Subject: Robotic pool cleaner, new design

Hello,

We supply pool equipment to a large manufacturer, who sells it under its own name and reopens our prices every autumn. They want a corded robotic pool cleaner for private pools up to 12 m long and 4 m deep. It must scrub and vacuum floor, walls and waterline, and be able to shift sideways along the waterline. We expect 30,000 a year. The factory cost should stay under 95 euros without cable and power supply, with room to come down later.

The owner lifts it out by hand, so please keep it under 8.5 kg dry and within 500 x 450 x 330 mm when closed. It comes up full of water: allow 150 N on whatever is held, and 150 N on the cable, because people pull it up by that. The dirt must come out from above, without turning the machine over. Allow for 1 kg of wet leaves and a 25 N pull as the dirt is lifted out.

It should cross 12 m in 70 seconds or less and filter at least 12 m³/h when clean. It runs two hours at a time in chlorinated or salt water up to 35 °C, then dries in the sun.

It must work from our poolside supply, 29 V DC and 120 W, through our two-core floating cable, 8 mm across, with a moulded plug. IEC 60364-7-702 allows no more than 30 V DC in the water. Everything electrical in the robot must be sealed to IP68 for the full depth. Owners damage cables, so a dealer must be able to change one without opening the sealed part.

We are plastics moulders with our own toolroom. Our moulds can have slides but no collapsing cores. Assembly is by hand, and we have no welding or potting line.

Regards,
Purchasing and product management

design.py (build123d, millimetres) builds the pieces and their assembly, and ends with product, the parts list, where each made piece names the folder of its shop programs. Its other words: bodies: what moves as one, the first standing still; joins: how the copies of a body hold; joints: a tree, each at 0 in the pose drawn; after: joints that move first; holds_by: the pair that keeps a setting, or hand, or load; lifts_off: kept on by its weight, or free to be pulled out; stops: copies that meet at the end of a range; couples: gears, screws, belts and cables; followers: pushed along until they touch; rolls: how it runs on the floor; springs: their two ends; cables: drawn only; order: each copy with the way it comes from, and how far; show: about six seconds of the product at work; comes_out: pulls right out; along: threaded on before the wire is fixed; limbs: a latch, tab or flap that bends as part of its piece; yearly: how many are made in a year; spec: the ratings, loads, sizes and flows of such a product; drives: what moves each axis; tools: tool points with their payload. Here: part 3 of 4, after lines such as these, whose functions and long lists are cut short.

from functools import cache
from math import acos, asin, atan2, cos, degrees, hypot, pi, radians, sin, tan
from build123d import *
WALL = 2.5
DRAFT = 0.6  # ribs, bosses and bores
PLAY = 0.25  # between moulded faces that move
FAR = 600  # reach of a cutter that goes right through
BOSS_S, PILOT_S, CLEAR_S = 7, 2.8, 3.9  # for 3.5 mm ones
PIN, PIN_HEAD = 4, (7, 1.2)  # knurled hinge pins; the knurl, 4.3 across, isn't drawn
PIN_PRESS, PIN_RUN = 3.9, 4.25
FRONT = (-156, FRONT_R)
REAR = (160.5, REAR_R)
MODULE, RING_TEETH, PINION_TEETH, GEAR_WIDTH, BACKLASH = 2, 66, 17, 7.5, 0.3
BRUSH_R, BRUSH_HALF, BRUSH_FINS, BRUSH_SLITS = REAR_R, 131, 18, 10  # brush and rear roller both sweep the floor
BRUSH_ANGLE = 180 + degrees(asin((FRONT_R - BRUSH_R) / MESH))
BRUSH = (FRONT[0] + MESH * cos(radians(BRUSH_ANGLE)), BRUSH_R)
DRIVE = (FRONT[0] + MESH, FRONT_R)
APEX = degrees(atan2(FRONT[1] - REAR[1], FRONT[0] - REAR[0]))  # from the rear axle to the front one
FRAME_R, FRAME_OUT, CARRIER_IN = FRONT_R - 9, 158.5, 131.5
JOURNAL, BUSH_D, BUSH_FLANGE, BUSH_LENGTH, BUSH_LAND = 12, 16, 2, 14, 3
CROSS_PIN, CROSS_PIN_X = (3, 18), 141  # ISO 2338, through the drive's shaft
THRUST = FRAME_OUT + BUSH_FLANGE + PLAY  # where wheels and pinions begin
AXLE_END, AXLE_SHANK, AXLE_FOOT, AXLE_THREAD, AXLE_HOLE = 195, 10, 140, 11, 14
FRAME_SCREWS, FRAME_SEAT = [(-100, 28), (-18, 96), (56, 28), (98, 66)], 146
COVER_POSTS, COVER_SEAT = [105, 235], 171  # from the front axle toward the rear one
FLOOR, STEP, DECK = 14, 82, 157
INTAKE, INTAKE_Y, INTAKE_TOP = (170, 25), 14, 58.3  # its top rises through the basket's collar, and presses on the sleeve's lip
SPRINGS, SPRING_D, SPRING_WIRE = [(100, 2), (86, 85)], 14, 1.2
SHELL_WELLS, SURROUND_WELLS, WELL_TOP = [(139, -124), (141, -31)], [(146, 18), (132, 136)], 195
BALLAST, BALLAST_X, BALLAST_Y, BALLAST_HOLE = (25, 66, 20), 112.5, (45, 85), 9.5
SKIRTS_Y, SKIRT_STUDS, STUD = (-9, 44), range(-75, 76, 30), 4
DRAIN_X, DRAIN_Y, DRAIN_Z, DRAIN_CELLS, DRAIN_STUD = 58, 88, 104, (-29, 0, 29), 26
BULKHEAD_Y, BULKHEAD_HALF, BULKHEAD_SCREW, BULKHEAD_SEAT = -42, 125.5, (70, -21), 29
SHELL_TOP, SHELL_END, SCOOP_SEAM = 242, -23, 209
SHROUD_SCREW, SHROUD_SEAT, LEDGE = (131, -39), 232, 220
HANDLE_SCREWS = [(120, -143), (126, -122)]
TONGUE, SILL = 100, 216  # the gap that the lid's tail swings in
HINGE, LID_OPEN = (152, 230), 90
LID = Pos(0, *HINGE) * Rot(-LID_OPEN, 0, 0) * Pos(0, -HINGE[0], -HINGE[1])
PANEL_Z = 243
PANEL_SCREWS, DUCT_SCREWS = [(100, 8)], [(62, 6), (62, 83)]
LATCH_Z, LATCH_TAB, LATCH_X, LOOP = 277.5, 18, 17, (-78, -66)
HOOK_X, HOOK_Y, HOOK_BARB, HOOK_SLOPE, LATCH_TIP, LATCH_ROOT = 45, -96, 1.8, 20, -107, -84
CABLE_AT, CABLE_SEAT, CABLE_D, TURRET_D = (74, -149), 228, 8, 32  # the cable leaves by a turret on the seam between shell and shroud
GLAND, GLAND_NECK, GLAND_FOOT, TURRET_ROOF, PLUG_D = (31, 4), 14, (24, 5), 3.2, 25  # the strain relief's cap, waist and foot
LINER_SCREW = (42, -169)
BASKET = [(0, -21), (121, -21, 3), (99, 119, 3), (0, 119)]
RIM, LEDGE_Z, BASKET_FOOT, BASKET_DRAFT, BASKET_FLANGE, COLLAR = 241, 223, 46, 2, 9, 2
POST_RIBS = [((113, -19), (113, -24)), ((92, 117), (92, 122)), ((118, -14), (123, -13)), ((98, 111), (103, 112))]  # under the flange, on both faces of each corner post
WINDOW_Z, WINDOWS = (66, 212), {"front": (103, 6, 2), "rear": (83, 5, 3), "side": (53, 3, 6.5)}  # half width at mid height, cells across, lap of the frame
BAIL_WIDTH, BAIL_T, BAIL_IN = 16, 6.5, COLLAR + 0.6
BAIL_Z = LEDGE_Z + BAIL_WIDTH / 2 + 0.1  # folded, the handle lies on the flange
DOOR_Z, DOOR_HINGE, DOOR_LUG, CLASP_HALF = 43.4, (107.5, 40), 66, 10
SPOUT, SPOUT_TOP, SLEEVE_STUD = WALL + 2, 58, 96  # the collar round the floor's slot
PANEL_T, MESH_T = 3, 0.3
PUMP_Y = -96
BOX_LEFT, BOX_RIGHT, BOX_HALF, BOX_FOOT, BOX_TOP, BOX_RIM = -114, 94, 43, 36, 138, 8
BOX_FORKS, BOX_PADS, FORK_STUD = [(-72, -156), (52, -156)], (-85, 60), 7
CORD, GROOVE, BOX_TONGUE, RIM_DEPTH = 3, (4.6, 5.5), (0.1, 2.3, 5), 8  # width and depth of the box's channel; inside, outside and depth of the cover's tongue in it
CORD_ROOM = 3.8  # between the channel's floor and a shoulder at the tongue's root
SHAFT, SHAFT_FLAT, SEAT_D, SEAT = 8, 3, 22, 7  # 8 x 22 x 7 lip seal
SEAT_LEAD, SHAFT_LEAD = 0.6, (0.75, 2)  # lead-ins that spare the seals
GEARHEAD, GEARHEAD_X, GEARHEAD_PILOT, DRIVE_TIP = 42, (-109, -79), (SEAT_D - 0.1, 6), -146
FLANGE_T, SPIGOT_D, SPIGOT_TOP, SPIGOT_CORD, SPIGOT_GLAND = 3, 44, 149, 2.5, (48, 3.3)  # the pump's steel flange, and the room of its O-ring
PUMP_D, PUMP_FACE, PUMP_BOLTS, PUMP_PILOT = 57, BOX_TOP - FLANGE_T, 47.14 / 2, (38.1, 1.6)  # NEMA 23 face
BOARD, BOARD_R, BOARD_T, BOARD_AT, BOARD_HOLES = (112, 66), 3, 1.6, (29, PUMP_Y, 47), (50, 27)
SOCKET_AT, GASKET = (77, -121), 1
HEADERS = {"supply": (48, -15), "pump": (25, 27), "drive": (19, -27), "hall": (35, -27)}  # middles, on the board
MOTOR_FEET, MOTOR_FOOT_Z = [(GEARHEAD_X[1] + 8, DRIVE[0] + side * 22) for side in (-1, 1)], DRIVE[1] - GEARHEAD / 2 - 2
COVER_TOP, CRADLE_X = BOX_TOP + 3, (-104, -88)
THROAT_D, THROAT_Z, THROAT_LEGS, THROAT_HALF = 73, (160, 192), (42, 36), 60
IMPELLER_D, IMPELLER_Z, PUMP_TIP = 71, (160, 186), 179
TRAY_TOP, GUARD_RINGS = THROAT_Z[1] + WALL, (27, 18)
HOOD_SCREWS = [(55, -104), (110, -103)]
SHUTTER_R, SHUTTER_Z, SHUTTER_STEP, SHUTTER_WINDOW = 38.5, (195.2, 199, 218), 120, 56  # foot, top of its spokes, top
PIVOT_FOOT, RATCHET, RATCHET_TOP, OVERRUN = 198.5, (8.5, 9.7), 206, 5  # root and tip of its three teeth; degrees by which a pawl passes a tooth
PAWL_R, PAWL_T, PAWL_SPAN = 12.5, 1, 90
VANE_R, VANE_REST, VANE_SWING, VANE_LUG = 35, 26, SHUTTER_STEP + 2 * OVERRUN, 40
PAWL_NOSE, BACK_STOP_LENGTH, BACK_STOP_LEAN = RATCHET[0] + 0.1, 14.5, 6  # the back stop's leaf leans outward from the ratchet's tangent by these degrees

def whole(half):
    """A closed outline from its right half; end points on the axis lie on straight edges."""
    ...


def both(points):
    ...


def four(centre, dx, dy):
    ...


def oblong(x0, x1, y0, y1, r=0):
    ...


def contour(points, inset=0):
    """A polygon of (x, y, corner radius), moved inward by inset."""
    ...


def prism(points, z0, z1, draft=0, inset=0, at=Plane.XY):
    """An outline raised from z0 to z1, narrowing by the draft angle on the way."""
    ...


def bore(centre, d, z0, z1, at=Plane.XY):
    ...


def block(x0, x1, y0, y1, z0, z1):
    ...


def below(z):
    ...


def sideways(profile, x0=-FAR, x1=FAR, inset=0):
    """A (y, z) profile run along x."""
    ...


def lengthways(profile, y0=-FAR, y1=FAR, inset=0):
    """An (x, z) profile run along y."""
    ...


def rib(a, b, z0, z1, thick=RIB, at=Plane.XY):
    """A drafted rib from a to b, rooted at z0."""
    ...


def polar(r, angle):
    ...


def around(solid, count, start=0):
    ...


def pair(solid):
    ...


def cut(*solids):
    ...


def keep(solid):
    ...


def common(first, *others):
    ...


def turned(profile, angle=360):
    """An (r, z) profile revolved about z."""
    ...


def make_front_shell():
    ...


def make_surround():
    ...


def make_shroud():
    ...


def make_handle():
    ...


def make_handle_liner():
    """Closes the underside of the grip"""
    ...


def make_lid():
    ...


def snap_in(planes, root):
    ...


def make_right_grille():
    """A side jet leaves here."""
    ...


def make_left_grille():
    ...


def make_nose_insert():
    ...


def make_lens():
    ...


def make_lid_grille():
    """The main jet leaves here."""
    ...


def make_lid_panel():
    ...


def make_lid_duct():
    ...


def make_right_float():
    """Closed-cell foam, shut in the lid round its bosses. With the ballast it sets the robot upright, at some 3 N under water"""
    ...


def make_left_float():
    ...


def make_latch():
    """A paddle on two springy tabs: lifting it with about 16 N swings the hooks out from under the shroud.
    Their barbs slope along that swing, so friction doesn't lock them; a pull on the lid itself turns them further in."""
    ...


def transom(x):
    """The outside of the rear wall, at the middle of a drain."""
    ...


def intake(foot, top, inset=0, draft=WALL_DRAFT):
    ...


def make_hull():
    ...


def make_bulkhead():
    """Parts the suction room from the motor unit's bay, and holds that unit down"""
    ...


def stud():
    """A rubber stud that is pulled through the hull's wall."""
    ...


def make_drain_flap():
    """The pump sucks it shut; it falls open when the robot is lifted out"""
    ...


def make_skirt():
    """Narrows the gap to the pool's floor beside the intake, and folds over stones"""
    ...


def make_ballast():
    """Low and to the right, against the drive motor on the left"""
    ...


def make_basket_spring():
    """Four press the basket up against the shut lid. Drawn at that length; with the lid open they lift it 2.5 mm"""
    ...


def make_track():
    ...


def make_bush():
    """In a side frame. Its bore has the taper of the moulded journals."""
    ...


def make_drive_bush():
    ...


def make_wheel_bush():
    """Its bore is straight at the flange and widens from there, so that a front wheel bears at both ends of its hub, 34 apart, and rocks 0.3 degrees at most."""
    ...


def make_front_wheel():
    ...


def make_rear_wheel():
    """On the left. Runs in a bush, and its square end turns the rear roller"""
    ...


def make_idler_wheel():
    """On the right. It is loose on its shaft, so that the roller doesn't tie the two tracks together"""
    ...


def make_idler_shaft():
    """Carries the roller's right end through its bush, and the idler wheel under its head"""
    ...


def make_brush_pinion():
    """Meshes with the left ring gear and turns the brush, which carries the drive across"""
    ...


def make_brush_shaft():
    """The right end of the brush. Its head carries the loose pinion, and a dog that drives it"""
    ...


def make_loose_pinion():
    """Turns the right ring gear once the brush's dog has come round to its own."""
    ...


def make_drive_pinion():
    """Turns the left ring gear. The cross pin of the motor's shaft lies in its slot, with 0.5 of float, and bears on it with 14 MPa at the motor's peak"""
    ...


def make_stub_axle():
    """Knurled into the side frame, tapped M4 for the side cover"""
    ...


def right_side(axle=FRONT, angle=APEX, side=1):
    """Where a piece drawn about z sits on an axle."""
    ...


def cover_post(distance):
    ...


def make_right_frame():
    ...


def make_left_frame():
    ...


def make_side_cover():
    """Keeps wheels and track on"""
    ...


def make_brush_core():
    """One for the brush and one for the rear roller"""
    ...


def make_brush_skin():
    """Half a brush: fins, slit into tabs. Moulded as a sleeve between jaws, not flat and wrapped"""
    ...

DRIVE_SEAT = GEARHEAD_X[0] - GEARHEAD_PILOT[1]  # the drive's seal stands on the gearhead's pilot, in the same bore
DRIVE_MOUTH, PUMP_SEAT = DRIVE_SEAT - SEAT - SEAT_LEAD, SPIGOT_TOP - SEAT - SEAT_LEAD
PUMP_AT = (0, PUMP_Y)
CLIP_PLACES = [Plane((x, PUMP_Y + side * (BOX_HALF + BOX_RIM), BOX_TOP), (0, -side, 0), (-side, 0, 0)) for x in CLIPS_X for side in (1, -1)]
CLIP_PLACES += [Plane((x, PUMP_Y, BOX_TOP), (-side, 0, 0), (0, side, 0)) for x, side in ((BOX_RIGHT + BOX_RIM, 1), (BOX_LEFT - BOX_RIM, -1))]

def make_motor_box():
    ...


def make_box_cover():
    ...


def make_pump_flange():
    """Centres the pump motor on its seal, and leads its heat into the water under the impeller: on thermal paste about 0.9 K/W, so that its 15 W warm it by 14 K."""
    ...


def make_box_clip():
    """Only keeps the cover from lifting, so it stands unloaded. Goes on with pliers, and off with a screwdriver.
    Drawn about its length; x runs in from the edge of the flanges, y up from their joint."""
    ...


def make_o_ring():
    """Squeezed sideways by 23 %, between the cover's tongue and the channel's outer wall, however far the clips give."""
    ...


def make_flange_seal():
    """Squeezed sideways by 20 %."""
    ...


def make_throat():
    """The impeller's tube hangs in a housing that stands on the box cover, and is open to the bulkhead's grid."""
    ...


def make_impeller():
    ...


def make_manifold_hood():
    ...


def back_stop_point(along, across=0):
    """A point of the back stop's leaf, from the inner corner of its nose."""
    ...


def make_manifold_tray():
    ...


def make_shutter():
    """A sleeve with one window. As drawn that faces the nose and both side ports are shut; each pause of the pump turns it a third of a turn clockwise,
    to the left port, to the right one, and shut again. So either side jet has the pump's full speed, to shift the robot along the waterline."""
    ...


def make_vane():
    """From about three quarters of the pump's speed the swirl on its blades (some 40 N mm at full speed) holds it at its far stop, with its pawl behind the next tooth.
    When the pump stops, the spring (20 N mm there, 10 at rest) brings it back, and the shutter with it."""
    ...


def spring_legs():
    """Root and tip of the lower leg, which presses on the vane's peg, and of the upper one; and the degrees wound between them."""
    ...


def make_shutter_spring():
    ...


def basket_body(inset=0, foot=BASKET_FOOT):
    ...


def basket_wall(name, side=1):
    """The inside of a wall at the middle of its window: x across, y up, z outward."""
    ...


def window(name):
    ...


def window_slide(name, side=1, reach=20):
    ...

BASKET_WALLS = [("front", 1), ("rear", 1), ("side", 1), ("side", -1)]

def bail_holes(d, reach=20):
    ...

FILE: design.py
def make_basket_frame():
    with BuildPart() as frame:
        add(common(basket_body(), below(LEDGE_Z)))
        add([prism(whole(BASKET), LEDGE_Z - WALL, LEDGE_Z, inset=-BASKET_FLANGE), prism(whole(BASKET), LEDGE_Z, RIM, DRAFT, -COLLAR)])
        add([solid for a, b in POST_RIBS for solid in pair(rib(a, b, LEDGE_Z - 1, LEDGE_Z - 28, 2))])
        cut(basket_body(WALL))
        cut(*(window_slide(*wall) for wall in BASKET_WALLS), *bail_holes(PIN_PRESS))
        cut(*(bore(at, 4, LEDGE_Z - 5, LEDGE_Z + 1) for at in both([(125, -25), (102, 123)])))
        # Corner plates with the lugs of the floor's hinge
        y = DOOR_HINGE[0]
        add(pair(common(block(DOOR_LUG + 0.3, 120, y - 7, 130, BASKET_FOOT, BASKET_FOOT + WALL), basket_body(WALL / 2))))
        add(pair(prism(oblong(DOOR_LUG + 0.3, DOOR_LUG + 4, y - 5, y + 5), BASKET_FOOT + 1, DOOR_HINGE[1] - 4.6, DRAFT)))
        cut(bore(DOOR_HINGE, PIN_RUN, -FAR, FAR, Plane.YZ))
    return frame.part


def clasp_window():
    y = basket_wall("front").from_local_coords((0, (WINDOW_Z[0] - WINDOW_Z[1]) / 2, WALL)).Y
    return y, prism(oblong(-CLASP_HALF - 0.2, CLASP_HALF + 0.2, y - 0.3, y + 1.9), WINDOW_Z[0] + 0.2, DOOR_Z - 1, -DRAFT)


def make_basket_floor():
    """Drops open to empty the basket"""
    top, (y, z), (wall, relief), catch = DOOR_Z + WALL, DOOR_HINGE, clasp_window(), WINDOW_Z[0] + 0.2
    with BuildPart() as floor:
        add(prism(whole(BASKET), DOOR_Z, top, inset=(LEDGE_Z - BASKET_FOOT) * tan(radians(BASKET_DRAFT))))
        cut(block(-FAR, FAR, y + 2.5, FAR, 0, FAR), *pair(block(DOOR_LUG, FAR, y - 7, FAR, 0, FAR)))
        add(intake(DOOR_Z + 1, SPOUT_TOP, -SPOUT))  # fits over the hull's intake
        cut(intake(DOOR_Z - 1, SPOUT_TOP + 1, -WALL), *(bore(at, STUD, 0, FAR) for at in both([(SLEEVE_STUD, INTAKE_Y)])))
        add(pair(prism(oblong(DOOR_LUG - 4.4, DOOR_LUG, y - 5, y + 4.6), DOOR_Z, z - 4.6, DRAFT)))
        cut(bore(DOOR_HINGE, PIN_PRESS, -FAR, FAR, Plane.YZ))
        # The clasp hooks over the front rail
        clasp = [(wall - 2.2, DOOR_Z), (wall + 4, DOOR_Z), (wall + 4, top), (wall - 0.3, top), (wall - 0.3, catch), (wall + 1.7, catch), (wall + 1.65, catch + 1), (wall - 0.7, catch + 6), (wall - 1.9, catch + 6)]
        add(common(sideways(clasp, -20, 20), prism(oblong(-CLASP_HALF, CLASP_HALF, -40, 0), DOOR_Z, 80, DRAFT)))
        add(block(-CLASP_HALF - 5, CLASP_HALF + 5, wall - 2.2, wall + 4, DOOR_Z, top))
        cut(relief)
    return floor.part


def sleeve_body(inset=0):
    grown = SPOUT + 1
    half, wide, foot = INTAKE[0] / 2 + grown, INTAKE[1] / 2 + grown, DOOR_Z + WALL
    rows = [(foot - inset, half, wide, grown + 2), (SPOUT_TOP + 2, half - 0.3, wide - 0.3, grown + 1.7), (90, half - 2, 3, 2.4), (96 + inset, half - 2.2, 2.6, 2)]
    return Solid.make_loft([Pos(0, INTAKE_Y, z) * contour(oblong(-a, a, -b, b, r), inset) for z, a, b, r in rows], ruled=True)


def make_inlet_sleeve():
    """Opens under suction and keeps the dirt in afterward."""
    with BuildPart() as sleeve:
        add(sleeve_body())
        add(prism(oblong(-SLEEVE_STUD - 4.5, SLEEVE_STUD + 4.5, INTAKE_Y - 5, INTAKE_Y + 5, 4), DOOR_Z + WALL, DOOR_Z + WALL + 1.6))
        add([stud().translate((x, y, DOOR_Z + WALL)) for x, y in both([(SLEEVE_STUD, INTAKE_Y)])])
        cut(sleeve_body(1.25))
        # A lip lies across the collar and the rim of the hull's intake, so that no dirt passes between them
        add(common(sleeve_body(0.6), block(-FAR, FAR, -FAR, FAR, SPOUT_TOP, SPOUT_TOP + 1.2)).cut(intake(SPOUT_TOP - 1, SPOUT_TOP + 2)))
    return sleeve.part


def panel_catches(name):
    half, high = WINDOWS[name][0], (WINDOW_Z[1] - WINDOW_Z[0]) / 2
    return [Plane((x, side * (high - 0.05), WALL + 0.15), (0, side, 0), (0, 0, -1)) for x in (half / 2, -half / 2) for side in (1, -1)]


def filter_mesh(name):
    with BuildPart() as cloth:
        add(prism(window(name), (-PANEL_T - MESH_T) / 2, (MESH_T - PANEL_T) / 2, inset=0.8))
    return cloth.part


def filter_panel(name):
    """A frame that is moulded round its mesh, and snaps into a window from inside."""
    (half, cells, lap), high = WINDOWS[name], (WINDOW_Z[1] - WINDOW_Z[0]) / 2
    bars = [2 * half * (k / cells - 0.5) for k in range(1, cells)]
    with BuildPart() as panel:
        top = [(35, high + 11, 2), (31, high + 25, 4)]
        if name == "front":  # it rises to the rim, with a shelf that the lid's bead closes on
            rim, wide = high + RIM - WINDOW_Z[1] - 0.25, BASKET[1][0] - 5.5
            top = [(wide, high + 17, 2), (wide, rim)]
            add(rib((-wide, rim - 1.2), (wide, rim - 1.2), -1, -9.7, 2.4))
        add(prism(whole([(half + lap, -high - 5, 2), (half + lap + 6, high + 11, 2), *top]), -PANEL_T, 0))
        cut(prism(window(name), -4, 1, inset=4.6))
        add([block(-half, half, -1.3, 1.3, -PANEL_T, 0)] + [block(x - 1.3, x + 1.3, -high, high, -PANEL_T, 0) for x in bars])
        add([rib((x, -high), (x, high), -2.5, -11, 2.2) for x in bars])  # they run onto the frame, and bear the whole suction when every filter is choked
        add(pair(common(prism(window(name), -1, 2, inset=0.5).cut(prism(window(name), -2, 3, inset=2.2)), block(half - 12, FAR, 10 - high, high - 10, -FAR, FAR))))  # lips that centre it
        snap_in(panel_catches(name), WALL + 0.8)
        cut(filter_mesh(name))
    return panel.part


def make_front_filter():
    return filter_panel("front")


def make_rear_filter():
    return filter_panel("rear")


def make_side_filter():
    return filter_panel("side")


def make_front_mesh():
    return filter_mesh("front")


def make_rear_mesh():
    return filter_mesh("rear")


def make_side_mesh():
    return filter_mesh("side")


def bail_pockets(reach=0):
    """Grooves down both legs to a sunk panel over the pivot, and a honeycomb in the bar, by the side that they open to."""
    (_, front), (wide, _, _), (narrow, rear, _), _ = BASKET
    legs = []
    for y, way, corner in ((front, -1, BAIL_Z + wide), (rear, 1, BAIL_Z + narrow)):
        pocket = lambda outline, floor: prism(outline, -y - way * floor, -y - way * (12 + reach), -DRAFT, at=Plane.XZ)
        grooves = [pocket(oblong(x - 1, x + 1, BAIL_Z + 24, corner + 14), BAIL_IN + WALL).fuse(pocket(oblong(x - 1, x + 1, corner + 5.8, corner + 14), -2.2)) for x in (-4.3, 0, 4.3)]
        legs.append([*grooves, pocket(oblong(-5.3, 5.3, BAIL_Z + 7, BAIL_Z + 21.5, 1), BAIL_IN + WALL + 1.5)])
    cells = []
    for k in range(18):
        x, y = 3.5 * (-1) ** k, front + 10 + 7.1 * k
        z = BAIL_Z + wide - (wide - narrow) * (y - front) / (rear - front)
        cells.append(prism([(x - 2.4, y - 3.4), (x, y - 5.6), (x + 2.4, y - 3.4), (x + 2.4, y + 3.4), (x, y + 5.6), (x - 2.4, y + 3.4)], z + 5.4, z + 13 + reach, -DRAFT))
    return (*legs, cells)


def bail_sinks(reach=0):
    """For the heads of the pins, which keep both legs on the collar."""
    floor = BAIL_IN + BAIL_T - PIN_HEAD[1] - PLAY
    return [bore((0, BAIL_Z), PIN_HEAD[0] + 0.5, -y - floor * way, -y - (12 + reach) * way, Plane.XZ) for y, way in ((BASKET[0][1], -1), (BASKET[-1][1], 1))]


def make_basket_handle():
    """Folds down to either side, round the basket's collar."""
    outline = [(y, BAIL_Z + x, *r) for x, y, *r in whole(BASKET)]
    half = BAIL_WIDTH / 2
    with BuildPart() as bail:
        add([prism(outline, 0, end, DRAFT, -BAIL_IN - BAIL_T, Plane.YZ) for end in (half, -half)])
        cut(*(prism(outline, 0, end, -DRAFT, -BAIL_IN, Plane.YZ) for end in (half, -half)))
        keep(lengthways([(-half - 1, BAIL_Z), (-3, BAIL_Z - 6.5, 4), (0, BAIL_Z - 6.8), (3, BAIL_Z - 6.5, 4), (half + 1, BAIL_Z), (half + 1, 400), (-half - 1, 400)]))
        cut(*(pocket for side in bail_pockets() for pocket in side), *bail_holes(PIN_RUN), *bail_sinks())
    return bail.part


# ---- Bought parts ----
def screw(d, length, head, high, pointed=True):
    with BuildPart() as part:
        tip = [(0, -length), (0.1 * d, -length), (d / 2, 0.8 * d - length)] if pointed else [(0, -length), (d / 2 - 0.45, -length), (d / 2, 0.48 - length)]
        add(turned([*tip, (d / 2, 0), (head / 2, 0), (head / 2, 0.5 * high), (0.33 * head, high), (0, high)]))
        with BuildSketch(Plane.XY.offset(high)):
            Rectangle(0.52 * head, 0.12 * head)
            Rectangle(0.12 * head, 0.52 * head)
        extrude(amount=-0.6 * high, mode=Mode.SUBTRACT)
    return part.part


def ring(outer, inner, high):
    with BuildPart() as part:
        with BuildSketch():
            Circle(outer / 2)
            Circle(inner / 2, mode=Mode.SUBTRACT)
        extrude(amount=high)
    return part.part


def make_cross_pin():
    with BuildPart() as pin:
        Cylinder(CROSS_PIN[0] / 2, CROSS_PIN[1], align=(Align.CENTER, Align.CENTER, Align.MIN))
        chamfer(pin.edges().filter_by(GeomType.CIRCLE), 0.3)
    return pin.part


def hinge_pin(length, headed=False):
    with BuildPart() as pin:
        Cylinder(PIN / 2, length, align=(Align.CENTER, Align.CENTER, Align.MIN))
        chamfer(pin.faces().sort_by(Axis.Z)[-1].edges(), 0.4)
        if headed:
            Cylinder(PIN_HEAD[0] / 2, PIN_HEAD[1], align=(Align.CENTER, Align.CENTER, Align.MAX))
    return pin.part


def make_shaft_seal():
    """Its open side faces the water. It goes in after the motor, from that side, over a sleeve that covers the shaft's flat or cross hole."""
    with BuildPart() as seal:
        r, out = SHAFT / 2 - 0.2, SEAT_D / 2 + 0.14  # its lips are undersize, its rubber case oversize
        add(turned([(7.5, 0), (out - 0.3, 0), (out, 1), (out, SEAT), (8.8, SEAT), (8.8, 2.5), (r + 2.4, 2.5), (r + 2.4, 5.5), (r, 5.5), (r, 4.5), (r + 1, 2.5), (r, 1.5), (r, 0.5), (7.5, 0.5)]))
    return seal.part


def make_gearmotor():
    """Drawn about its shaft, which leaves along +z from the gearhead's face; x is up."""
    length = GEARHEAD_X[1] - GEARHEAD_X[0]
    with BuildPart() as case:
        with BuildSketch():
            RectangleRounded(GEARHEAD, GEARHEAD, 4)
        extrude(amount=-length)
        pilot_r, pilot_high = GEARHEAD_PILOT[0] / 2, GEARHEAD_PILOT[1]
        add(turned([(0, 0), (pilot_r, 0), (pilot_r, pilot_high - 0.5), (pilot_r - 0.5, pilot_high), (0, pilot_high)]))
        add(turned([(0, -length), (18, -length), (18, -length - 42), (16, -length - 46), (0, -length - 46)]))
        foot = -GEARHEAD / 2
        add([block(foot - 2, foot, -19, 19, -length - 2, -2), block(foot - 2, foot, -25.5, 25.5, -length - 13, -length - 2)])
        cut(*(bore((y - DRIVE[0], GEARHEAD_X[0] - x), CLEAR_S, foot - 3, foot + 1, Plane.YZ) for x, y in MOTOR_FEET))
        cut(bore((0, 0), SHAFT + 0.06, pilot_high, -length + 4), bore((0, 0), 25, -9.8, -18.2))
    return case.part


def motor_shaft(foot, tip):
    r, (less, long) = SHAFT / 2, SHAFT_LEAD
    return turned([(0, foot), (r, foot), (r, tip - long), (r - less, tip), (0, tip)])


def make_drive_shaft():
    with BuildPart() as shaft:
        add([motor_shaft(-25, GEARHEAD_X[0] - DRIVE_TIP), bore((0, 0), 24, -10, -18)])
        cut(bore((0, GEARHEAD_X[0] + CROSS_PIN_X), CROSS_PIN[0], -SHAFT, SHAFT, Plane.YZ))
    return shaft.part


def make_pump_motor():
    r, foot, (pilot_d, pilot_high) = PUMP_D / 2, PUMP_FACE - 63, PUMP_PILOT
    with BuildPart() as case:
        add(turned([(0, foot), (r - 3, foot), (r, foot + 3), (r, PUMP_FACE), (pilot_d / 2, PUMP_FACE), (pilot_d / 2, PUMP_FACE + pilot_high), (0, PUMP_FACE + pilot_high)]))
        with BuildSketch(Plane.XY.offset(PUMP_FACE)):
            RectangleRounded(PUMP_D + 0.2, PUMP_D + 0.2, 4.5)
            with GridLocations(2 * PUMP_BOLTS, 2 * PUMP_BOLTS, 2, 2):
                Circle(2.25, mode=Mode.SUBTRACT)
        extrude(amount=-WALL)
        cut(bore((0, 0), SHAFT + 0.06, foot + 3, FAR), bore((0, 0), 29, foot + 13, PUMP_FACE - 10))
    return case.part


def make_pump_rotor():
    with BuildPart() as rotor:
        add([motor_shaft(PUMP_FACE - 59, PUMP_TIP), bore((0, 0), 28, PUMP_FACE - 49.8, PUMP_FACE - 10.2)])
        foot = IMPELLER_Z[0] - 1  # the flat runs out on a slope
        cut(lengthways([(SHAFT_FLAT, PUMP_TIP), (SHAFT_FLAT, foot), (SHAFT_FLAT + 2, foot - 6), (SHAFT_FLAT + 2, PUMP_TIP)], -SHAFT, SHAFT))
        cut(bore((0, 0), 4, PUMP_TIP, PUMP_TIP - 10))
    return rotor.part


def make_socket():
    with BuildPart() as socket:
        add(turned([(0, -14), (6, -14), (6, -11), (8, -11), (8, 0), (11.5, 0), (11.5, 3), (10, 3), (10, 14), (7, 14), (7, 5), (0, 5)]))
    return socket.part


def make_lock_nut():
    with BuildPart() as nut:
        with BuildSketch():
            RegularPolygon(9.5, 6, major_radius=False)
            Circle(8, mode=Mode.SUBTRACT)
        extrude(amount=4)
    return nut.part

def make_gland():
    """Moulded onto the cable, so that no pull reaches the plug. Its waist slides into the turret's slot, and the shroud then keeps it there."""
    (cap, high), (foot, deep), waist, neck = GLAND, GLAND_FOOT, GLAND_NECK / 2, CABLE_D / 2
    low = -TURRET_ROOF - 0.2
    with BuildPart() as gland:
        add(turned([(0, low - deep), (foot / 2 - 1, low - deep), (foot / 2, low - deep + 1), (foot / 2, low), (waist, low), (waist, 0), (cap / 2, 0), (cap / 2, high - 1, 1), (neck + 3, high, 2), (neck + 1.2, 12), (0, 12)]))
        cut(bore((0, 0), CABLE_D, low - deep, 12))
    return gland.part


def make_plug():
    with BuildPart() as plug:
        add(turned([(0, 5.2), (6.9, 5.2), (6.9, 14), (10, 14), (10, 5), (PLUG_D / 2, 5), (PLUG_D / 2, 19), (10, 21), (7, 21), (5.5, 31), (0, 31)]))
        cut(*around(bore((13, 0), 3, 4, 22), 10))
    return plug.part


def make_desiccant():
    with BuildPart() as sachet:
        Box(13, 30, MOTOR_FOOT_Z - BOX_FOOT - WALL, align=(Align.CENTER, Align.CENTER, Align.MIN))
        fillet(sachet.edges(), 3)
    return sachet.part


def make_board():
    with BuildPart() as board:
        with BuildSketch():
            RectangleRounded(*BOARD, BOARD_R)
            with GridLocations(2 * BOARD_HOLES[0], 2 * BOARD_HOLES[1], 2, 2):
                Circle(1.6, mode=Mode.SUBTRACT)
        extrude(amount=BOARD_T)
    return board.part


# ---- Places ----
UP = Rot(180, 0, 0)  # a screw that points upward
SIDES = (1, -1)


def on_axle(axle, angle, side, x=0):
    return right_side(axle, angle, side).location * Pos(0, 0, x)


def in_mesh(direction):
    """The angle of a pinion that meshes with the ring gear in that direction from the front axle."""
    return direction + (APEX - direction) % (360 / RING_TEETH) * RING_TEETH / PINION_TEETH


BRUSH_TURN, DRIVE_TURN = in_mesh(BRUSH_ANGLE), in_mesh(0)

if __name__ == "__main__":
    screw_l, screw_m, screw_s, screw_xs = screw(4.2, 13, 8, 3.4), screw(3.5, 13, 6.6, 2.9), screw(3.5, 9.5, 6.6, 2.9), screw(2.9, 9.5, 5.5, 2.4)
    screw_m4 = screw(4, 10, 8, 3.1, pointed=False)
    track, front_wheel, side_cover, bush, stub_axle = make_track(), make_front_wheel(), make_side_cover(), make_bush(), make_stub_axle()
    wheel_bush = make_wheel_bush()
    core, brush_skin, clip = make_brush_core(), make_brush_skin(), make_box_clip()
    flap, skirt, washer, spring, side_filter, side_mesh = make_drain_flap(), make_skirt(), ring(12, 4.3, 1), make_basket_spring(), make_side_filter(), make_side_mesh()
    seal, long_pin, short_pin = make_shaft_seal(), hinge_pin(14), hinge_pin(10, headed=True)
    gearhead = on_axle(DRIVE, 90, -1, -GEARHEAD_X[0])
    ballast_top = FLOOR + WALL + BALLAST[2]
    assembly = Compound(children=[
        Location() * make_hull(),  # Hull-1
        *[transom(side * DRAIN_X).location * flap for side in SIDES],  # Drain flap
        Pos(0, DRAIN_Y, FLOOR) * UP * flap,  # Drain flap
        *[Pos(0, y, FLOOR) * UP * skirt for y in SKIRTS_Y],  # Skirt
        Pos(BALLAST_X, sum(BALLAST_Y) / 2, FLOOR + WALL) * make_ballast(),  # Ballast-1
        *[Pos(*at, BOX_TOP) * washer for at in BOX_FORKS],  # Large washer
        *[Pos(BALLAST_X, y, ballast_top) * washer for y in BALLAST_Y],  # Large washer
        Location() * make_bulkhead(),  # Bulkhead-1
        *[Pos(*at, FLOOR + WALL) * spring for at in both(SPRINGS)],  # Basket spring
        Location() * make_motor_box(),  # Motor box-1
        Location() * make_box_cover(),  # Box cover-1
        Pos(0, 0, BOX_TOP - GROOVE[1] + CORD_ROOM / 2) * make_o_ring(),  # Box seal-1
        *[place.location * clip for place in CLIP_PLACES],  # Box clip
        gearhead * make_gearmotor(),  # Drive motor-1
        on_axle(DRIVE, DRIVE_TURN, -1, -GEARHEAD_X[0]) * make_drive_shaft(),  # Drive shaft-1
        Pos(*PUMP_AT) * make_pump_motor(),  # Pump motor-1
        Pos(*PUMP_AT) * make_pump_rotor(),  # Pump rotor-1
        on_axle(DRIVE, DRIVE_TURN, -1, CROSS_PIN_X) * Rot(0, 90, 0) * Pos(0, 0, -CROSS_PIN[1] / 2) * make_cross_pin(),  # Cross pin-1
        on_axle(DRIVE, 0, -1, -DRIVE_SEAT) * seal,  # Shaft seal-1
        Pos(*PUMP_AT) * make_pump_flange(),  # Pump flange-1
        Pos(*PUMP_AT, BOX_TOP + SPIGOT_GLAND[1] / 2 + 0.3) * make_flange_seal(),  # Flange seal-1
        Pos(*PUMP_AT, PUMP_SEAT) * seal,  # Shaft seal-2
        Pos(*BOARD_AT) * make_board(),  # Control board-1
        Pos(sum(CRADLE_X) / 2, DRIVE[0], BOX_FOOT + WALL) * make_desiccant(),  # Desiccant-1
        Pos(*SOCKET_AT, COVER_TOP - 0.1) * ring(22.5, 16, GASKET + 0.2),  # Socket gasket-1
        Pos(*SOCKET_AT, COVER_TOP + GASKET) * make_socket(),  # Socket-1
        Pos(*SOCKET_AT, BOX_TOP - 4) * make_lock_nut(),  # Socket nut-1
        Pos(*SOCKET_AT, COVER_TOP + GASKET) * make_plug(),  # Plug-1
        Pos(*PUMP_AT) * make_impeller(),  # Impeller-1
        Location() * make_throat(),  # Throat-1
        Location() * make_manifold_tray(),  # Manifold tray-1
        Location() * make_manifold_hood(),  # Manifold hood-1
        Pos(*PUMP_AT) * make_shutter(),  # Shutter-1
        Pos(*PUMP_AT) * Rot(0, 0, VANE_REST) * make_vane(),  # Vane-1
        Pos(*PUMP_AT) * make_shutter_spring(),  # Shutter spring-1
        Pos(*PUMP_AT, PIVOT_FOOT - 0.8) * ring(9, 4.3, 0.8),  # Washer-1
        Location() * make_front_shell(),  # Front shell-1
        Location() * make_surround(),  # Surround-1
        Location() * make_shroud(),  # Shroud-1
        Location() * make_handle(),  # Handle-1
        Location() * make_handle_liner(),  # Handle liner-1
        Location() * make_right_grille(),  # Right grille-1
        Location() * make_left_grille(),  # Left grille-1
        Location() * make_nose_insert(),  # Nose insert-1
        Location() * make_lens(),  # Lens-1
        Pos(*CABLE_AT, CABLE_SEAT) * make_gland(),  # Cable gland-1
        Location() * make_right_frame(),  # Right frame-1
        Location() * make_left_frame(),  # Left frame-1
        *[on_axle(FRONT, APEX, side) * stub_axle for side in SIDES],  # Stub axle
        *[on_axle(axle, 0, side, FRAME_OUT) * bush for axle in (BRUSH, REAR) for side in SIDES],  # Bush
        on_axle(DRIVE, 0, -1, FRAME_OUT) * make_drive_bush(),  # Drive bush-1
        *[on_axle(FRONT, APEX, side, x) * turn * wheel_bush for side in SIDES for x, turn in ((THRUST + BUSH_FLANGE, UP), (AXLE_END - PLAY - BUSH_FLANGE, Rot()))],  # Wheel bush
        *[on_axle(FRONT, APEX, side) * front_wheel for side in SIDES],  # Front wheel
        on_axle(REAR, APEX, -1) * make_rear_wheel(),  # Rear wheel-1
        on_axle(REAR, APEX, 1) * make_idler_wheel(),  # Idler wheel-1
        on_axle(REAR, APEX, 1) * make_idler_shaft(),  # Idler shaft-1
        *[on_axle(FRONT, APEX, side) * track for side in SIDES],  # Track
        *[on_axle(FRONT, APEX, side) * side_cover for side in SIDES],  # Side cover
        on_axle(DRIVE, DRIVE_TURN, -1) * make_drive_pinion(),  # Drive pinion-1
        on_axle(BRUSH, BRUSH_TURN, -1) * make_brush_pinion(),  # Brush pinion-1
        on_axle(BRUSH, BRUSH_TURN, 1) * make_brush_shaft(),  # Brush shaft-1
        on_axle(BRUSH, BRUSH_TURN, 1) * make_loose_pinion(),  # Loose pinion-1
        *[on_axle(axle, turn, 1) * core for axle, turn in ((BRUSH, BRUSH_TURN), (REAR, APEX))],  # Brush core
        *[on_axle(axle, turn, 1, x) * brush_skin for axle, turn in ((BRUSH, BRUSH_TURN), (REAR, APEX)) for x in (0, -BRUSH_HALF)],  # Brush skin
        LID * make_lid(),  # Lid-1
        LID * make_lid_panel(),  # Lid panel-1
        LID * make_lid_duct(),  # Lid duct-1
        LID * make_lid_grille(),  # Lid grille-1
        LID * make_right_float(),  # Right float-1
        LID * make_left_float(),  # Left float-1
        LID * make_latch(),  # Latch-1
        *[on_axle(HINGE, 0, side, TONGUE - 6) * long_pin for side in SIDES],  # Lid pin
        Location() * make_basket_frame(),  # Basket frame-1
        Location() * make_basket_floor(),  # Basket floor-1
        Location() * make_inlet_sleeve(),  # Inlet sleeve-1
        Location() * make_basket_handle(),  # Basket handle-1
        basket_wall("front").location * make_front_filter(),  # Front filter-1
        basket_wall("front").location * make_front_mesh(),  # Front mesh-1
        basket_wall("rear").location * make_rear_filter(),  # Rear filter-1
        basket_wall("rear").location * make_rear_mesh(),  # Rear mesh-1
        *[basket_wall("side", side).location * side_filter for side in SIDES],  # Side filter
        *[basket_wall("side", side).location * side_mesh for side in SIDES],  # Side mesh
        *[Pos(0, y + way * (BAIL_IN + BAIL_T - PIN_HEAD[1]), BAIL_Z) * Rot(way * 90, 0, 0) * short_pin for y, way in ((BASKET[0][1], -1), (BASKET[-1][1], 1))],  # Basket pin
        *[on_axle(DOOR_HINGE, 0, side, DOOR_LUG + 4 + PLAY) * UP * short_pin for side in SIDES],  # Basket pin
        *[Pos(*at, BOX_TOP + 1) * screw_l for at in BOX_FORKS],  # Screw
        *[Pos(*at, BULKHEAD_SEAT + WALL) * screw_l for at in both([BULKHEAD_SCREW])],  # Screw
        *[Pos(*at, WELL_TOP - WALL) * UP * screw_l for at in both(SHELL_WELLS + SURROUND_WELLS)],  # Screw
        *[Pos(*at, SHELL_TOP - WALL) * UP * screw_l for at in both(HANDLE_SCREWS)],  # Screw
        *[on_axle(at, 0, side, FRAME_SEAT + WALL) * screw_l for side in SIDES for at in FRAME_SCREWS],  # Screw
        *[on_axle(cover_post(d), 0, side, COVER_SEAT + WALL) * screw_l for side in SIDES for d in COVER_POSTS],  # Screw
        *[Pos(*at, SHROUD_SEAT + WALL) * screw_l for at in both([SHROUD_SCREW])],  # Screw
        *[LID * Pos(*at, PANEL_Z) * UP * screw_l for at in both(PANEL_SCREWS + DUCT_SCREWS)],  # Screw
        *[Pos(BALLAST_X, y, ballast_top + 1) * screw_l for y in BALLAST_Y],  # Screw
        *[Pos(*at, MOTOR_FOOT_Z + 2) * screw_m for at in MOTOR_FEET],  # Small screw
        *[Pos(*at, PUMP_FACE - WALL) * UP * screw_m for at in four(PUMP_AT, PUMP_BOLTS, PUMP_BOLTS)],  # Small screw
        *[Pos(*at, THROAT_Z[0] + WALL) * screw_m for at in four(PUMP_AT, *THROAT_LEGS)],  # Small screw
        *[Pos(*at, TRAY_TOP + WALL) * screw_m for at in both(HOOD_SCREWS)],  # Small screw
        Pos(*PUMP_AT, PIVOT_FOOT - 0.8) * UP * screw_m,  # Small screw
        *[Pos(*at, 262) * UP * screw_s for at in both([LINER_SCREW])],  # Liner screw
        *[Pos(*at, BOARD_AT[2] + BOARD_T) * screw_xs for at in four(BOARD_AT, *BOARD_HOLES)],  # Board screw
        *[on_axle(FRONT, 0, side, AXLE_END + WALL) * screw_m4 for side in SIDES],  # Machine screw
        Pos(*PUMP_AT, PUMP_TIP + WALL) * screw_m4,  # Machine screw
    ])


# ---- The product ----
BLUE, GREY, PALE, WHITE, DARK, BLACK = "#74b4e4 plastic", "#9a9a97 plastic", "#b9b8aa rubber", "#e4e2de plastic", "#37373a plastic", "#1c1c1e plastic"
POM = "acetal (POM)"
MADE = {
    "Hull": ("PP", DARK), "Drain flap": ("rubber EPDM", "black rubber"), "Skirt": ("rubber EPDM", "black rubber"), "Bulkhead": ("PP-GF30", DARK),
    "Ballast": ("stainless steel 316", "stainless steel"), "Basket spring": ("stainless steel 304", "stainless steel"), "Shutter spring": ("stainless spring steel 301", "stainless steel"),
    "Motor box": ("PP-GF30", BLACK), "Box cover": ("PP-GF30", BLACK), "Box clip": (POM, GREY), "Control board": ("FR4", "green plastic"), "Pump flange": ("stainless steel 316", "stainless steel"),
    "Impeller": ("PP-GF30", BLACK), "Throat": ("PP-GF30", BLACK), "Manifold tray": ("PP", BLACK), "Manifold hood": ("PP", BLACK), "Shutter": (POM, BLACK), "Vane": (POM, BLACK),
    "Front shell": ("ASA", GREY), "Surround": ("ASA", BLUE), "Shroud": ("ASA", GREY), "Handle": ("ASA", GREY), "Handle liner": ("ASA", GREY),
    "Right grille": ("ASA", DARK), "Left grille": ("ASA", DARK), "Nose insert": ("ASA", BLACK), "Lens": ("PC", "#b4b4b2 plastic"),
    "Right frame": ("PP-GF30", DARK), "Left frame": ("PP-GF30", DARK), "Stub axle": ("stainless steel 316", "stainless steel"), "Bush": ("HDPE", WHITE), "Drive bush": ("HDPE", WHITE), "Wheel bush": ("HDPE", WHITE),
    "Front wheel": (POM, BLACK), "Rear wheel": (POM, BLACK), "Idler wheel": (POM, BLACK), "Idler shaft": (POM, WHITE), "Track": ("TPU", PALE), "Side cover": ("ASA", GREY),
    "Drive pinion": (POM, WHITE), "Brush pinion": (POM, WHITE), "Brush shaft": (POM, WHITE), "Loose pinion": (POM, WHITE), "Brush core": ("PVC", GREY), "Brush skin": ("TPE", PALE),
    "Lid": ("ASA", BLUE), "Lid panel": ("ASA", BLUE), "Lid duct": ("ASA", BLACK), "Lid grille": ("ASA", BLACK), "Latch": (POM, "#2c2d2e plastic"),
    "Right float": ("foam", DARK), "Left float": ("foam", DARK),
    "Basket frame": ("PP", WHITE), "Basket floor": ("PP", WHITE), "Inlet sleeve": ("rubber EPDM", "black rubber"), "Basket handle": ("PP-GF30", WHITE),
    "Front filter": ("PP", BLACK), "Rear filter": ("PP", BLACK), "Side filter": ("PP", BLACK),
    "Front mesh": ("fabric", "#55565a plastic"), "Rear mesh": ("fabric", "#55565a plastic"), "Side mesh": ("fabric", "#55565a plastic"),
}
DRIVE_UNIT = "brushless geared motor 24 V 15 W with Hall sensors, 30:1, 22 mm pilot, 8 mm shaft with a 3 mm cross hole, on a foot bracket"
PUMP_UNIT = "brushless motor 24 V 60 W 2800 rpm, NEMA 23 face, 8 mm shaft"
SOCKET_UNIT = "sealed panel socket IP68, 2 poles, 10 A, M16 with nut"


def thread(male, d, pitch, z0, z1):
    return {"male": male, "d": d, "pitch": pitch, "from": [0, 0, z0], "to": [0, 0, z1]}


BOUGHT = {
    "Drive motor": {"bought": DRIVE_UNIT, "finish": "zinc steel", "grams": 470},
    "Drive shaft": {"bought": DRIVE_UNIT, "finish": "stainless steel", "grams": 25},
    "Pump motor": {"bought": PUMP_UNIT, "finish": "blackened steel", "grams": 560},
    "Pump rotor": {"bought": PUMP_UNIT, "finish": "stainless steel", "grams": 190, "threads": [thread(False, 4, 0.7, PUMP_TIP, PUMP_TIP - 10)]},
    "Cross pin": {"bought": "ISO2338 3x18", "finish": "stainless steel"},
    "Flange seal": {"bought": "O-ring 44 x 2.5, EPDM, 70 Shore A", "material": "rubber EPDM", "finish": "black rubber", "grams": 0.8},
    "Shaft seal": {"bought": "double-lip shaft seal 8 x 22 x 7, FKM", "material": "rubber FKM", "finish": "black rubber", "grams": 4},
    "Box seal": {"bought": "O-ring 180 x 3, EPDM, 50 Shore A", "material": "rubber EPDM", "finish": "black rubber", "grams": 5},
    "Socket gasket": {"bought": "flat gasket 16 x 22.5 x 1.2, EPDM", "material": "rubber EPDM", "finish": "black rubber", "grams": 0.3},
    "Desiccant": {"bought": "silica gel sachet 3 g", "finish": "#d9b98a plastic", "grams": 3},
    "Socket": {"bought": SOCKET_UNIT, "finish": BLACK, "grams": 12, "threads": [thread(True, 16, 1.5, 0, -11), thread(True, 20, 1.5, 14, 3)]},
    "Socket nut": {"bought": SOCKET_UNIT, "finish": BLACK, "grams": 2, "threads": [thread(False, 16, 1.5, 0, 4)]},
    "Plug": {"bought": "moulded cable plug IP68, 2 poles, 10 A, with O-ring and screw cap", "finish": WHITE, "grams": 14, "threads": [thread(False, 20, 1.5, 5, 14)]},
    "Cable gland": {"bought": "waisted strain relief moulded on the floating cable, for a pull of 300 N", "finish": BLACK, "grams": 6},
    "Lid pin": {"bought": "hinge pin for plastics 4 x 14, knurled at one end, stainless", "finish": "stainless steel", "grams": 1.4},
    "Basket pin": {"bought": "headed hinge pin for plastics 4 x 10, knurled at the tip, stainless", "finish": "stainless steel", "grams": 1.4},
    "Screw": {"bought": "TAPPING 4.2x13", "finish": "stainless steel"}, "Small screw": {"bought": "TAPPING 3.5x13", "finish": "stainless steel"},
    "Liner screw": {"bought": "TAPPING 3.5x9.5", "finish": "stainless steel"}, "Board screw": {"bought": "TAPPING 2.9x9.5", "finish": "stainless steel"},
    "Machine screw": {"bought": "ISO7045 M4x10", "finish": "stainless steel"},  # ordered with a locking patch, which the name can't say
    "Washer": {"bought": "ISO7089 M4", "finish": "stainless steel"}, "Large washer": {"bought": "washer ISO 7093, 4.3 x 12 x 1, stainless", "finish": "stainless steel", "grams": 0.8},
}


def copies(name, first, last=None):
    return [f"{name}-{k}" for k in range(first, (last or first) + 1)]


def put(names, way, travel):
    return {"put": names.split(", ") if isinstance(names, str) else names, "from": list(way), "travel": travel}


def first(name):
    return {"put": [name]}


def group(name, *steps):
    return {"group": name, "steps": list(steps)}


def axle_joint(name, body, axle, x):
    return {"name": name, "type": "hinge", "on": "frame", "moves": body, "at": [x, *axle], "axis": [1, 0, 0]}


ABOVE, BELOW, RIGHT, LEFT, AHEAD, ASTERN = (0, 0, 1), (0, 0, -1), (1, 0, 0), (-1, 0, 0), (0, -1, 0), (0, 1, 0)
FILTERS = list(zip(["Front filter-1", "Rear filter-1", "Side filter-1", "Side filter-2"], ["Front mesh-1", "Rear mesh-1", "Side mesh-1", "Side mesh-2"], BASKET_WALLS))
RATIO = RING_TEETH / PINION_TEETH
CLIPS = copies("Box clip", 1, len(CLIP_PLACES))
SPRING_TIPS = [list(tip + Vector(*PUMP_AT)) for _, tip in spring_legs()[0]]

ORDER = [
    first("Hull-1"),
    put(copies("Drain flap", 1, 2), transom(0).z_dir, 80), put(["Drain flap-3", *copies("Skirt", 1, 2)], BELOW, 30),
    put("Ballast-1", ABOVE, 210), put(copies("Large washer", 3, 4), ABOVE, 200), put(copies("Screw", 37, 38), ABOVE, 200),
    put(copies("Basket spring", 1, 4), ABOVE, 210),
    group("box",
          first("Motor box-1"),
          put("Desiccant-1", ABOVE, 110),
          {"put": ["Drive motor-1", "Drive shaft-1"], "path": [[41, 0, 0], [0, 0, 100]]},
          put(copies("Small screw", 1, 2), ABOVE, 110),
          put("Shaft seal-1", LEFT, 40), put("Cross pin-1", (0, *polar(1, DRIVE_TURN + 180)), 30),
          put("Control board-1", ABOVE, 110), put(copies("Board screw", 1, 4), ABOVE, 110),
          group("cover",
                first("Box cover-1"),
                group("pump", first("Pump flange-1"), put("Pump motor-1, Pump rotor-1", BELOW, 60), put("Shaft seal-2", ABOVE, 50), put("Flange seal-1", ABOVE, 50)),
                put("@pump", BELOW, 60), put(copies("Small screw", 3, 6), BELOW, 80),
                put("Socket gasket-1", ABOVE, 20), put("Socket-1", ABOVE, 40), put("Socket nut-1", BELOW, 90),
                put("Box seal-1", BELOW, 90)),
          put("@cover", ABOVE, 100),  # its leads are plugged in while it lies beside the box
          put(CLIPS[0:8:2], ASTERN, 20), put(CLIPS[1:8:2], AHEAD, 20), put(CLIPS[8], RIGHT, 20), put(CLIPS[9], LEFT, 20),
          put("Impeller-1", ABOVE, 40), put("Machine screw-3", ABOVE, 30),
          put("Throat-1", ABOVE, 60), put(copies("Small screw", 7, 10), ABOVE, 50)),
    {"put": ["@box"], "path": [[20.5, 0, 0], [0, 0, 200]]},  # into the open hull
    put(copies("Large washer", 1, 2), ABOVE, 80), put(copies("Screw", 1, 2), ABOVE, 80),
    put("Bulkhead-1", ABOVE, 270), put(copies("Screw", 3, 4), ABOVE, 260),
    group("shell",
          first("Front shell-1"),
          group("grip", first("Handle-1"), put("Handle liner-1", BELOW, 40), put(copies("Liner screw", 1, 2), BELOW, 40)),
          put("@grip", ABOVE, 30), put(copies("Screw", 13, 16), BELOW, 170)),
    put("@shell", ABOVE, 220), put(copies("Screw", 5, 8), BELOW, 200),
    group("insert", first("Nose insert-1"), put("Lens-1", AHEAD, 20)),
    put("@insert", AHEAD, 30),
    put("Right grille-1", RIGHT, 80), put("Left grille-1", LEFT, 80),
    put("Surround-1", ABOVE, 140), put(copies("Screw", 9, 12), BELOW, 200),
    group("right side", first("Right frame-1"), put("Bush-1, Bush-3, Stub axle-1", RIGHT, 40)),
    put("@right side", RIGHT, 60), put(copies("Screw", 17, 20), RIGHT, 60),
    group("left side", first("Left frame-1"), put("Bush-2, Bush-4, Drive bush-1, Stub axle-2", LEFT, 40)),
    put("@left side", LEFT, 60), put(copies("Screw", 21, 24), LEFT, 60),
    group("brush", first("Brush core-1"), put("Brush skin-1", RIGHT, 140), put("Brush skin-2", LEFT, 140)),
    put("@brush", BELOW, 90),
    group("roller", first("Brush core-2"), put("Brush skin-3", RIGHT, 140), put("Brush skin-4", LEFT, 140)),
    put("@roller", BELOW, 90),
    group("idler", first("Idler wheel-1"), put("Idler shaft-1", RIGHT, 90)),
    put("@idler", RIGHT, 90), put("Brush shaft-1", RIGHT, 90), put("Loose pinion-1", RIGHT, 50),
    put("Brush pinion-1, Rear wheel-1, Drive pinion-1", LEFT, 90),  # the drive pinion is turned, in plain view, until its slot takes the cross pin
    group("right wheel", first("Front wheel-1"), put("Wheel bush-1", LEFT, 30), put("Wheel bush-2", RIGHT, 30)),
    put("@right wheel", RIGHT, 50),
    group("left wheel", first("Front wheel-2"), put("Wheel bush-3", RIGHT, 30), put("Wheel bush-4", LEFT, 30)),
    put("@left wheel", LEFT, 50),
    put("Track-1", RIGHT, 50), put("Track-2", LEFT, 50),
    put("Side cover-1", RIGHT, 50), put("Screw-25, Screw-26, Machine screw-1", RIGHT, 50),
    put("Side cover-2", LEFT, 50), put("Screw-27, Screw-28, Machine screw-2", LEFT, 50),
    group("manifold",
          first("Manifold hood-1"),
          put("Shutter spring-1", BELOW, 50), put("Vane-1", BELOW, 50), put("Shutter-1", BELOW, 50), put("Washer-1", BELOW, 30), put("Small screw-15", BELOW, 40),
          put("Manifold tray-1", BELOW, 70), put(copies("Small screw", 13, 14), ABOVE, 40)),
    {"put": ["@manifold"], "path": [[0, 0, 1], [0, 4.5, 0], [0, 0, 110]]}, put(copies("Small screw", 11, 12), ABOVE, 100),
    # The finished cable is plugged in and laid into the turret, and the shroud closes over it
    {"put": ["Plug-1"], "path": [[0, 0, 12], [0, -2, 0], [0, 0, 37], [0, 6, 0], [0, 0, 70]]},
    {"put": ["Cable gland-1"], "path": [[0, 28, 0], [0, 0, 70]]},
    {"put": ["Shroud-1"], "path": [[0, 4.5, 0], [0, 2, 2.8], [0, 0, 8], [0, 10, 15], [0, 22, 22], [0, 0, 80]]}, put(copies("Screw", 29, 30), ABOVE, 60),
    group("lid",
          first("Lid-1"),
          put("Latch-1", ABOVE, 50), put("Lid grille-1", ASTERN, 40), put("Lid duct-1", AHEAD, 60), put("Right float-1, Left float-1", AHEAD, 70),
          put("Lid panel-1", AHEAD, 70), put(copies("Screw", 31, 36), AHEAD, 50)),
    {"put": ["@lid"], "path": [[0, 2.5, 0], [0, 0, 70]]},
    put("Lid pin-1", LEFT, 20), put("Lid pin-2", RIGHT, 20),
    group("basket",
          first("Basket frame-1"),
          *(step for frame, mesh, wall in FILTERS[::-1] for step in (
              group(frame.lower(), first(mesh), put(frame, basket_wall(*wall).z_dir, 20)),
              {"put": ["@" + frame.lower()], "path": [list(basket_wall(*wall).z_dir * -8), [0, 0, 210]]})),
          group("floor", first("Basket floor-1"), put("Inlet sleeve-1", ABOVE, 30)),
          put("@floor", BELOW, 70), put("Basket pin-3", RIGHT, 15), put("Basket pin-4", LEFT, 15),
          put("Basket handle-1", ABOVE, 40), put("Basket pin-1", AHEAD, 20), put("Basket pin-2", ASTERN, 20)),
    put("@basket", ABOVE, 260),
]


def cable(d, finish, *points):
    """Through (place, direction) pairs on the frame."""
    return {"d": d, "finish": finish + " rubber", "through": [["frame", list(at), list(way)] for at, way in points]}


def on_header(name, dx=0, dy=0):
    return BOARD_AT[0] + HEADERS[name][0] + dx, BOARD_AT[1] + HEADERS[name][1] + dy, BOARD_AT[2] + BOARD_T + 8


# Supply: 29 V DC, 120 W from the poolside unit, whose switch stops the robot; it and the 18 m floating cable outside the shroud are left out.
#   29 V, 5 A: two-core cable, plug, socket, red and black leads to J1; fuse F1 on the board.
#   12 V, 0.1 A (gate drivers, Hall sensors) and 3.3 V, 0.05 A (controller, tilt sensor): regulators on the board.
#   Pump motor, 3 A rated and 4.5 A peak: bridge Q1 to Q6, three leads from J2; its speed is read from the windings.
#     Its current is highest with both side ports shut, which tells the controller where the shutter's round begins.
#   Drive motor, 0.8 A rated and 1.6 A peak: bridge Q7 to Q12, three leads from J3; Hall sensors by five cores to J4.
#   The shunts hold both motors to their rated currents but for seconds, and their sum to 4 A at all times, by slowing the pump.
#   The controller's own temperature sensor stops both.
#   The pump motor gives its heat to the water by its flange, the drive and the board their 8 W by the box's walls.
MOTOR_END, PAST_PUMP = GEARHEAD_X[1] + 46, PUMP_Y - 34
LOOP_AT, LOOP_R = (60, 96), 25  # (x, z) of the service loops, which stand beside the pump motor and let the cover lie next to the box


def service_loop(y, pitch, first_angle, quarters):
    """Points round a loop that runs clockwise as seen from the nose, from first_angle on, or the other way for negative quarters."""
    way = -1 if quarters > 0 else 1
    turns = [(first_angle + way * 90 * k, y + pitch * k / 4) for k in range(abs(quarters) + 1)]
    return [((LOOP_AT[0] + polar(LOOP_R, a)[0], at, LOOP_AT[1] + polar(LOOP_R, a)[1]), (polar(1, a + way * 90)[0], 0, polar(1, a + way * 90)[1])) for a, at in turns]


CABLES = [
    # Strain relief and plug are moulded onto it, with a slack loop between them
    cable(CABLE_D, "blue", ((*CABLE_AT, CABLE_SEAT + 12), BELOW), ((*CABLE_AT, 181), BELOW), ((99, -149, 156), RIGHT), ((125, -140, 180), ABOVE),
          ((101, -124, 204), LEFT), ((*SOCKET_AT, 180), BELOW), ((*SOCKET_AT, COVER_TOP + GASKET + 31), BELOW)),
    # 230 mm long
    *(cable(2.2, colour, ((SOCKET_AT[0], SOCKET_AT[1] + dy, COVER_TOP + GASKET - 14), BELOW), *service_loop(SOCKET_AT[1] + dy, 10, 0, 4), (on_header("supply", dy=dy), BELOW))
      for colour, dy in (("red", 2), ("black", -2))),
    # 200 mm long
    *(cable(2, colour, ((PUMP_D / 2, PUMP_Y + 3 * k, PUMP_FACE - 55), RIGHT), *service_loop(PUMP_Y + 6 + 3 * k, 20, -90, -3), (on_header("pump", 4 * k), BELOW))
      for k, colour in ((-1, "yellow"), (0, "green"), (1, "blue"))),
    *(cable(1.5, colour, ((MOTOR_END, DRIVE[0] - 12, DRIVE[1] + 3 * k), RIGHT), ((0, PAST_PUMP, DRIVE[1] + 3 * k), RIGHT), (on_header("drive", 2.5 * k), BELOW))
      for k, colour in ((-1, "yellow"), (0, "green"), (1, "blue"))),
    cable(3, "grey", ((MOTOR_END, DRIVE[0] - 9, DRIVE[1] + 9), RIGHT), ((0, PAST_PUMP, DRIVE[1] + 9), RIGHT), (on_header("hall"), BELOW)),
]

product = {
    "name": "Robotic pool cleaner",
    "yearly": 30000,
    "pieces": {name: {"folder": name.lower().replace(" ", "_"), "material": material, "finish": finish} for name, (material, finish) in MADE.items()} | BOUGHT,
    "bodies": {
        "frame": ["Hull-1"],
        "drive": ["Drive shaft-1", "Cross pin-1", "Drive pinion-1"],
        "left wheel": ["Front wheel-2", "Wheel bush-3", "Wheel bush-4"],
        "right wheel": ["Front wheel-1", "Wheel bush-1", "Wheel bush-2"],
        "brush": ["Brush core-1", *copies("Brush skin", 1, 2), "Brush pinion-1", "Brush shaft-1"],
        "loose pinion": ["Loose pinion-1"],
        "roller": ["Brush core-2", *copies("Brush skin", 3, 4), "Rear wheel-1", "Idler shaft-1"],
        "idler": ["Idler wheel-1"],
        "impeller": ["Pump rotor-1", "Impeller-1", "Machine screw-3"],
        "shutter": ["Shutter-1"],
        "vane": ["Vane-1"],
        "lid": ["Lid-1", "Lid panel-1", "Lid duct-1", "Lid grille-1", "Latch-1", "Right float-1", "Left float-1", *copies("Lid pin", 1, 2), *copies("Screw", 31, 36)],
        "basket": ["Basket frame-1", *copies("Basket pin", 1, 2), *(name for frame, mesh, _ in FILTERS for name in (frame, mesh))],
        "basket handle": ["Basket handle-1"],
        "basket floor": ["Basket floor-1", "Inlet sleeve-1", *copies("Basket pin", 3, 4)],
    },
    "joins": [
        *([flap, "Hull-1", "snap"] for flap in copies("Drain flap", 1, 3) + copies("Skirt", 1, 2)),
        *([name, "Hull-1", "press"] for name in copies("Basket spring", 1, 4)),
        *([clip, "Box cover-1", "snap"] for clip in CLIPS),
        ["Shaft seal-1", "Motor box-1", "press"], ["Cross pin-1", "Drive shaft-1", "press"], ["Shaft seal-2", "Pump flange-1", "press"],
        *([name, "Front shell-1", "snap"] for name in ("Right grille-1", "Left grille-1", "Nose insert-1")),
        ["Lens-1", "Nose insert-1", "snap"], ["Lid grille-1", "Lid-1", "snap"], ["Latch-1", "Lid-1", "snap"],
        *([name, "Right frame-1", "press"] for name in ("Bush-1", "Bush-3", "Stub axle-1")),
        *([name, "Left frame-1", "press"] for name in ("Bush-2", "Bush-4", "Drive bush-1", "Stub axle-2")),
        *([name, "Front wheel-1", "press"] for name in copies("Wheel bush", 1, 2)), *([name, "Front wheel-2", "press"] for name in copies("Wheel bush", 3, 4)),
        *([name, "Brush core-1", "press"] for name in copies("Brush skin", 1, 2) + ["Brush pinion-1", "Brush shaft-1"]),
        *([name, "Brush core-2", "press"] for name in copies("Brush skin", 3, 4) + ["Rear wheel-1", "Idler shaft-1"]),
        *([name, "Lid-1", "press"] for name in copies("Lid pin", 1, 2)),
        *([name, "Basket frame-1", "press"] for name in copies("Basket pin", 1, 2)), *([name, "Basket floor-1", "press"] for name in copies("Basket pin", 3, 4)),
        ["Inlet sleeve-1", "Basket floor-1", "snap"],
        *(join for frame, mesh, _ in FILTERS for join in ([frame, mesh, "overmould"], [frame, "Basket frame-1", "snap"])),
    ],
    "joints": [
        axle_joint("drive", "drive", DRIVE, -150),
        axle_joint("left wheel", "left wheel", FRONT, -178),
        axle_joint("right wheel", "right wheel", FRONT, 178),
        axle_joint("brush", "brush", BRUSH, 0),
        axle_joint("loose pinion", "loose pinion", BRUSH, THRUST + 4),
        axle_joint("roller", "roller", REAR, 0),
        axle_joint("idler", "idler", REAR, 178),
        {"name": "impeller", "type": "hinge", "on": "frame", "moves": "impeller", "at": [*PUMP_AT, BOX_TOP], "axis": [0, 0, 1]},
        {"name": "shutter", "type": "hinge", "on": "frame", "moves": "shutter", "at": [*PUMP_AT, RATCHET_TOP - 4], "axis": [0, 0, -1]},
        {"name": "vane", "type": "hinge", "on": "frame", "moves": "vane", "at": [*PUMP_AT, RATCHET_TOP + 5], "axis": [0, 0, 1], "range": [0, VANE_SWING], "holds_by": "load"},
        {**axle_joint("lid", "lid", HINGE, 0), "range": [0, LID_OPEN], "after": {"basket handle": 90, "latch": 6}, "holds_by": "hand"},
        {"name": "basket", "type": "slide", "on": "frame", "moves": "basket", "at": [0, 49, LEDGE_Z], "axis": [0, 0, 1], "range": [0, 260], "comes_out": True, "lifts_off": True},
        {"name": "basket handle", "type": "hinge", "on": "basket", "moves": "basket handle", "at": [0, 49, BAIL_Z], "axis": [0, 1, 0], "range": [-90, 90], "holds_by": "hand"},
        {"name": "basket floor", "type": "hinge", "on": "basket", "moves": "basket floor", "at": [0, *DOOR_HINGE], "axis": [1, 0, 0], "range": [0, 90], "after": {"basket": 260, "clasp": 7},
         "holds_by": ["Basket floor-1", "Basket frame-1"]},
    ],

    "limbs": [
        {"name": "latch", "of": "Latch-1", "box": [[-55, -115, 245], [55, LATCH_ROOT, 285]], "at": list((LID * Pos(0, LATCH_ROOT, LATCH_Z + 1)).position), "axis": [-1, 0, 0], "range": [0, 6]},
        {"name": "clasp", "of": "Basket floor-1", "box": [[-CLASP_HALF - 1, -20, 47], [CLASP_HALF + 1, -12, 76]], "at": [0, -16.7, 47], "axis": [1, 0, 0], "range": [0, 7]},
        {"name": "pawl", "of": "Vane-1", "box": [[-2, -PAWL_R - 1, SHUTTER_Z[1]], [PAWL_R + 1, -2.5, RATCHET_TOP]], "at": list(Vector(*PUMP_AT, RATCHET_TOP) + Vector(*polar(PAWL_R, VANE_REST - 12))),
         "axis": [0, 0, 1], "range": [0, 8]},
        {"name": "back stop", "of": "Manifold tray-1", "box": [[-6, PUMP_Y + 6, THROAT_Z[1] - 1], [6, PUMP_Y + GUARD_RINGS[-1] - 2.2, TRAY_TOP + 1]],
         "at": list(back_stop_point(0.8 * BACK_STOP_LENGTH, PAWL_T / 2) + Vector(0, 0, TRAY_TOP)), "axis": [0, 0, 1], "range": [0, 8]},
    ],
    "followers": [
        {"joint": "pawl", "between": ["pawl", "Shutter-1"], "toward": -1},
        {"joint": "back stop", "between": ["back stop", "Shutter-1"], "toward": -1},
    ],
    "stops": [{"joint": "lid", "at": 0, "between": ["Lid-1", "Surround-1"]}, *({"joint": "vane", "at": at, "between": ["Vane-1", "Manifold hood-1"]} for at in (0, VANE_SWING)),
              *({"joint": "basket handle", "at": at, "between": ["Basket handle-1", "Basket frame-1"]} for at in (-90, 90))],
    "springs": [{"copy": "Shutter spring-1", "from": ["frame", SPRING_TIPS[1]], "to": ["vane", SPRING_TIPS[0]]}],
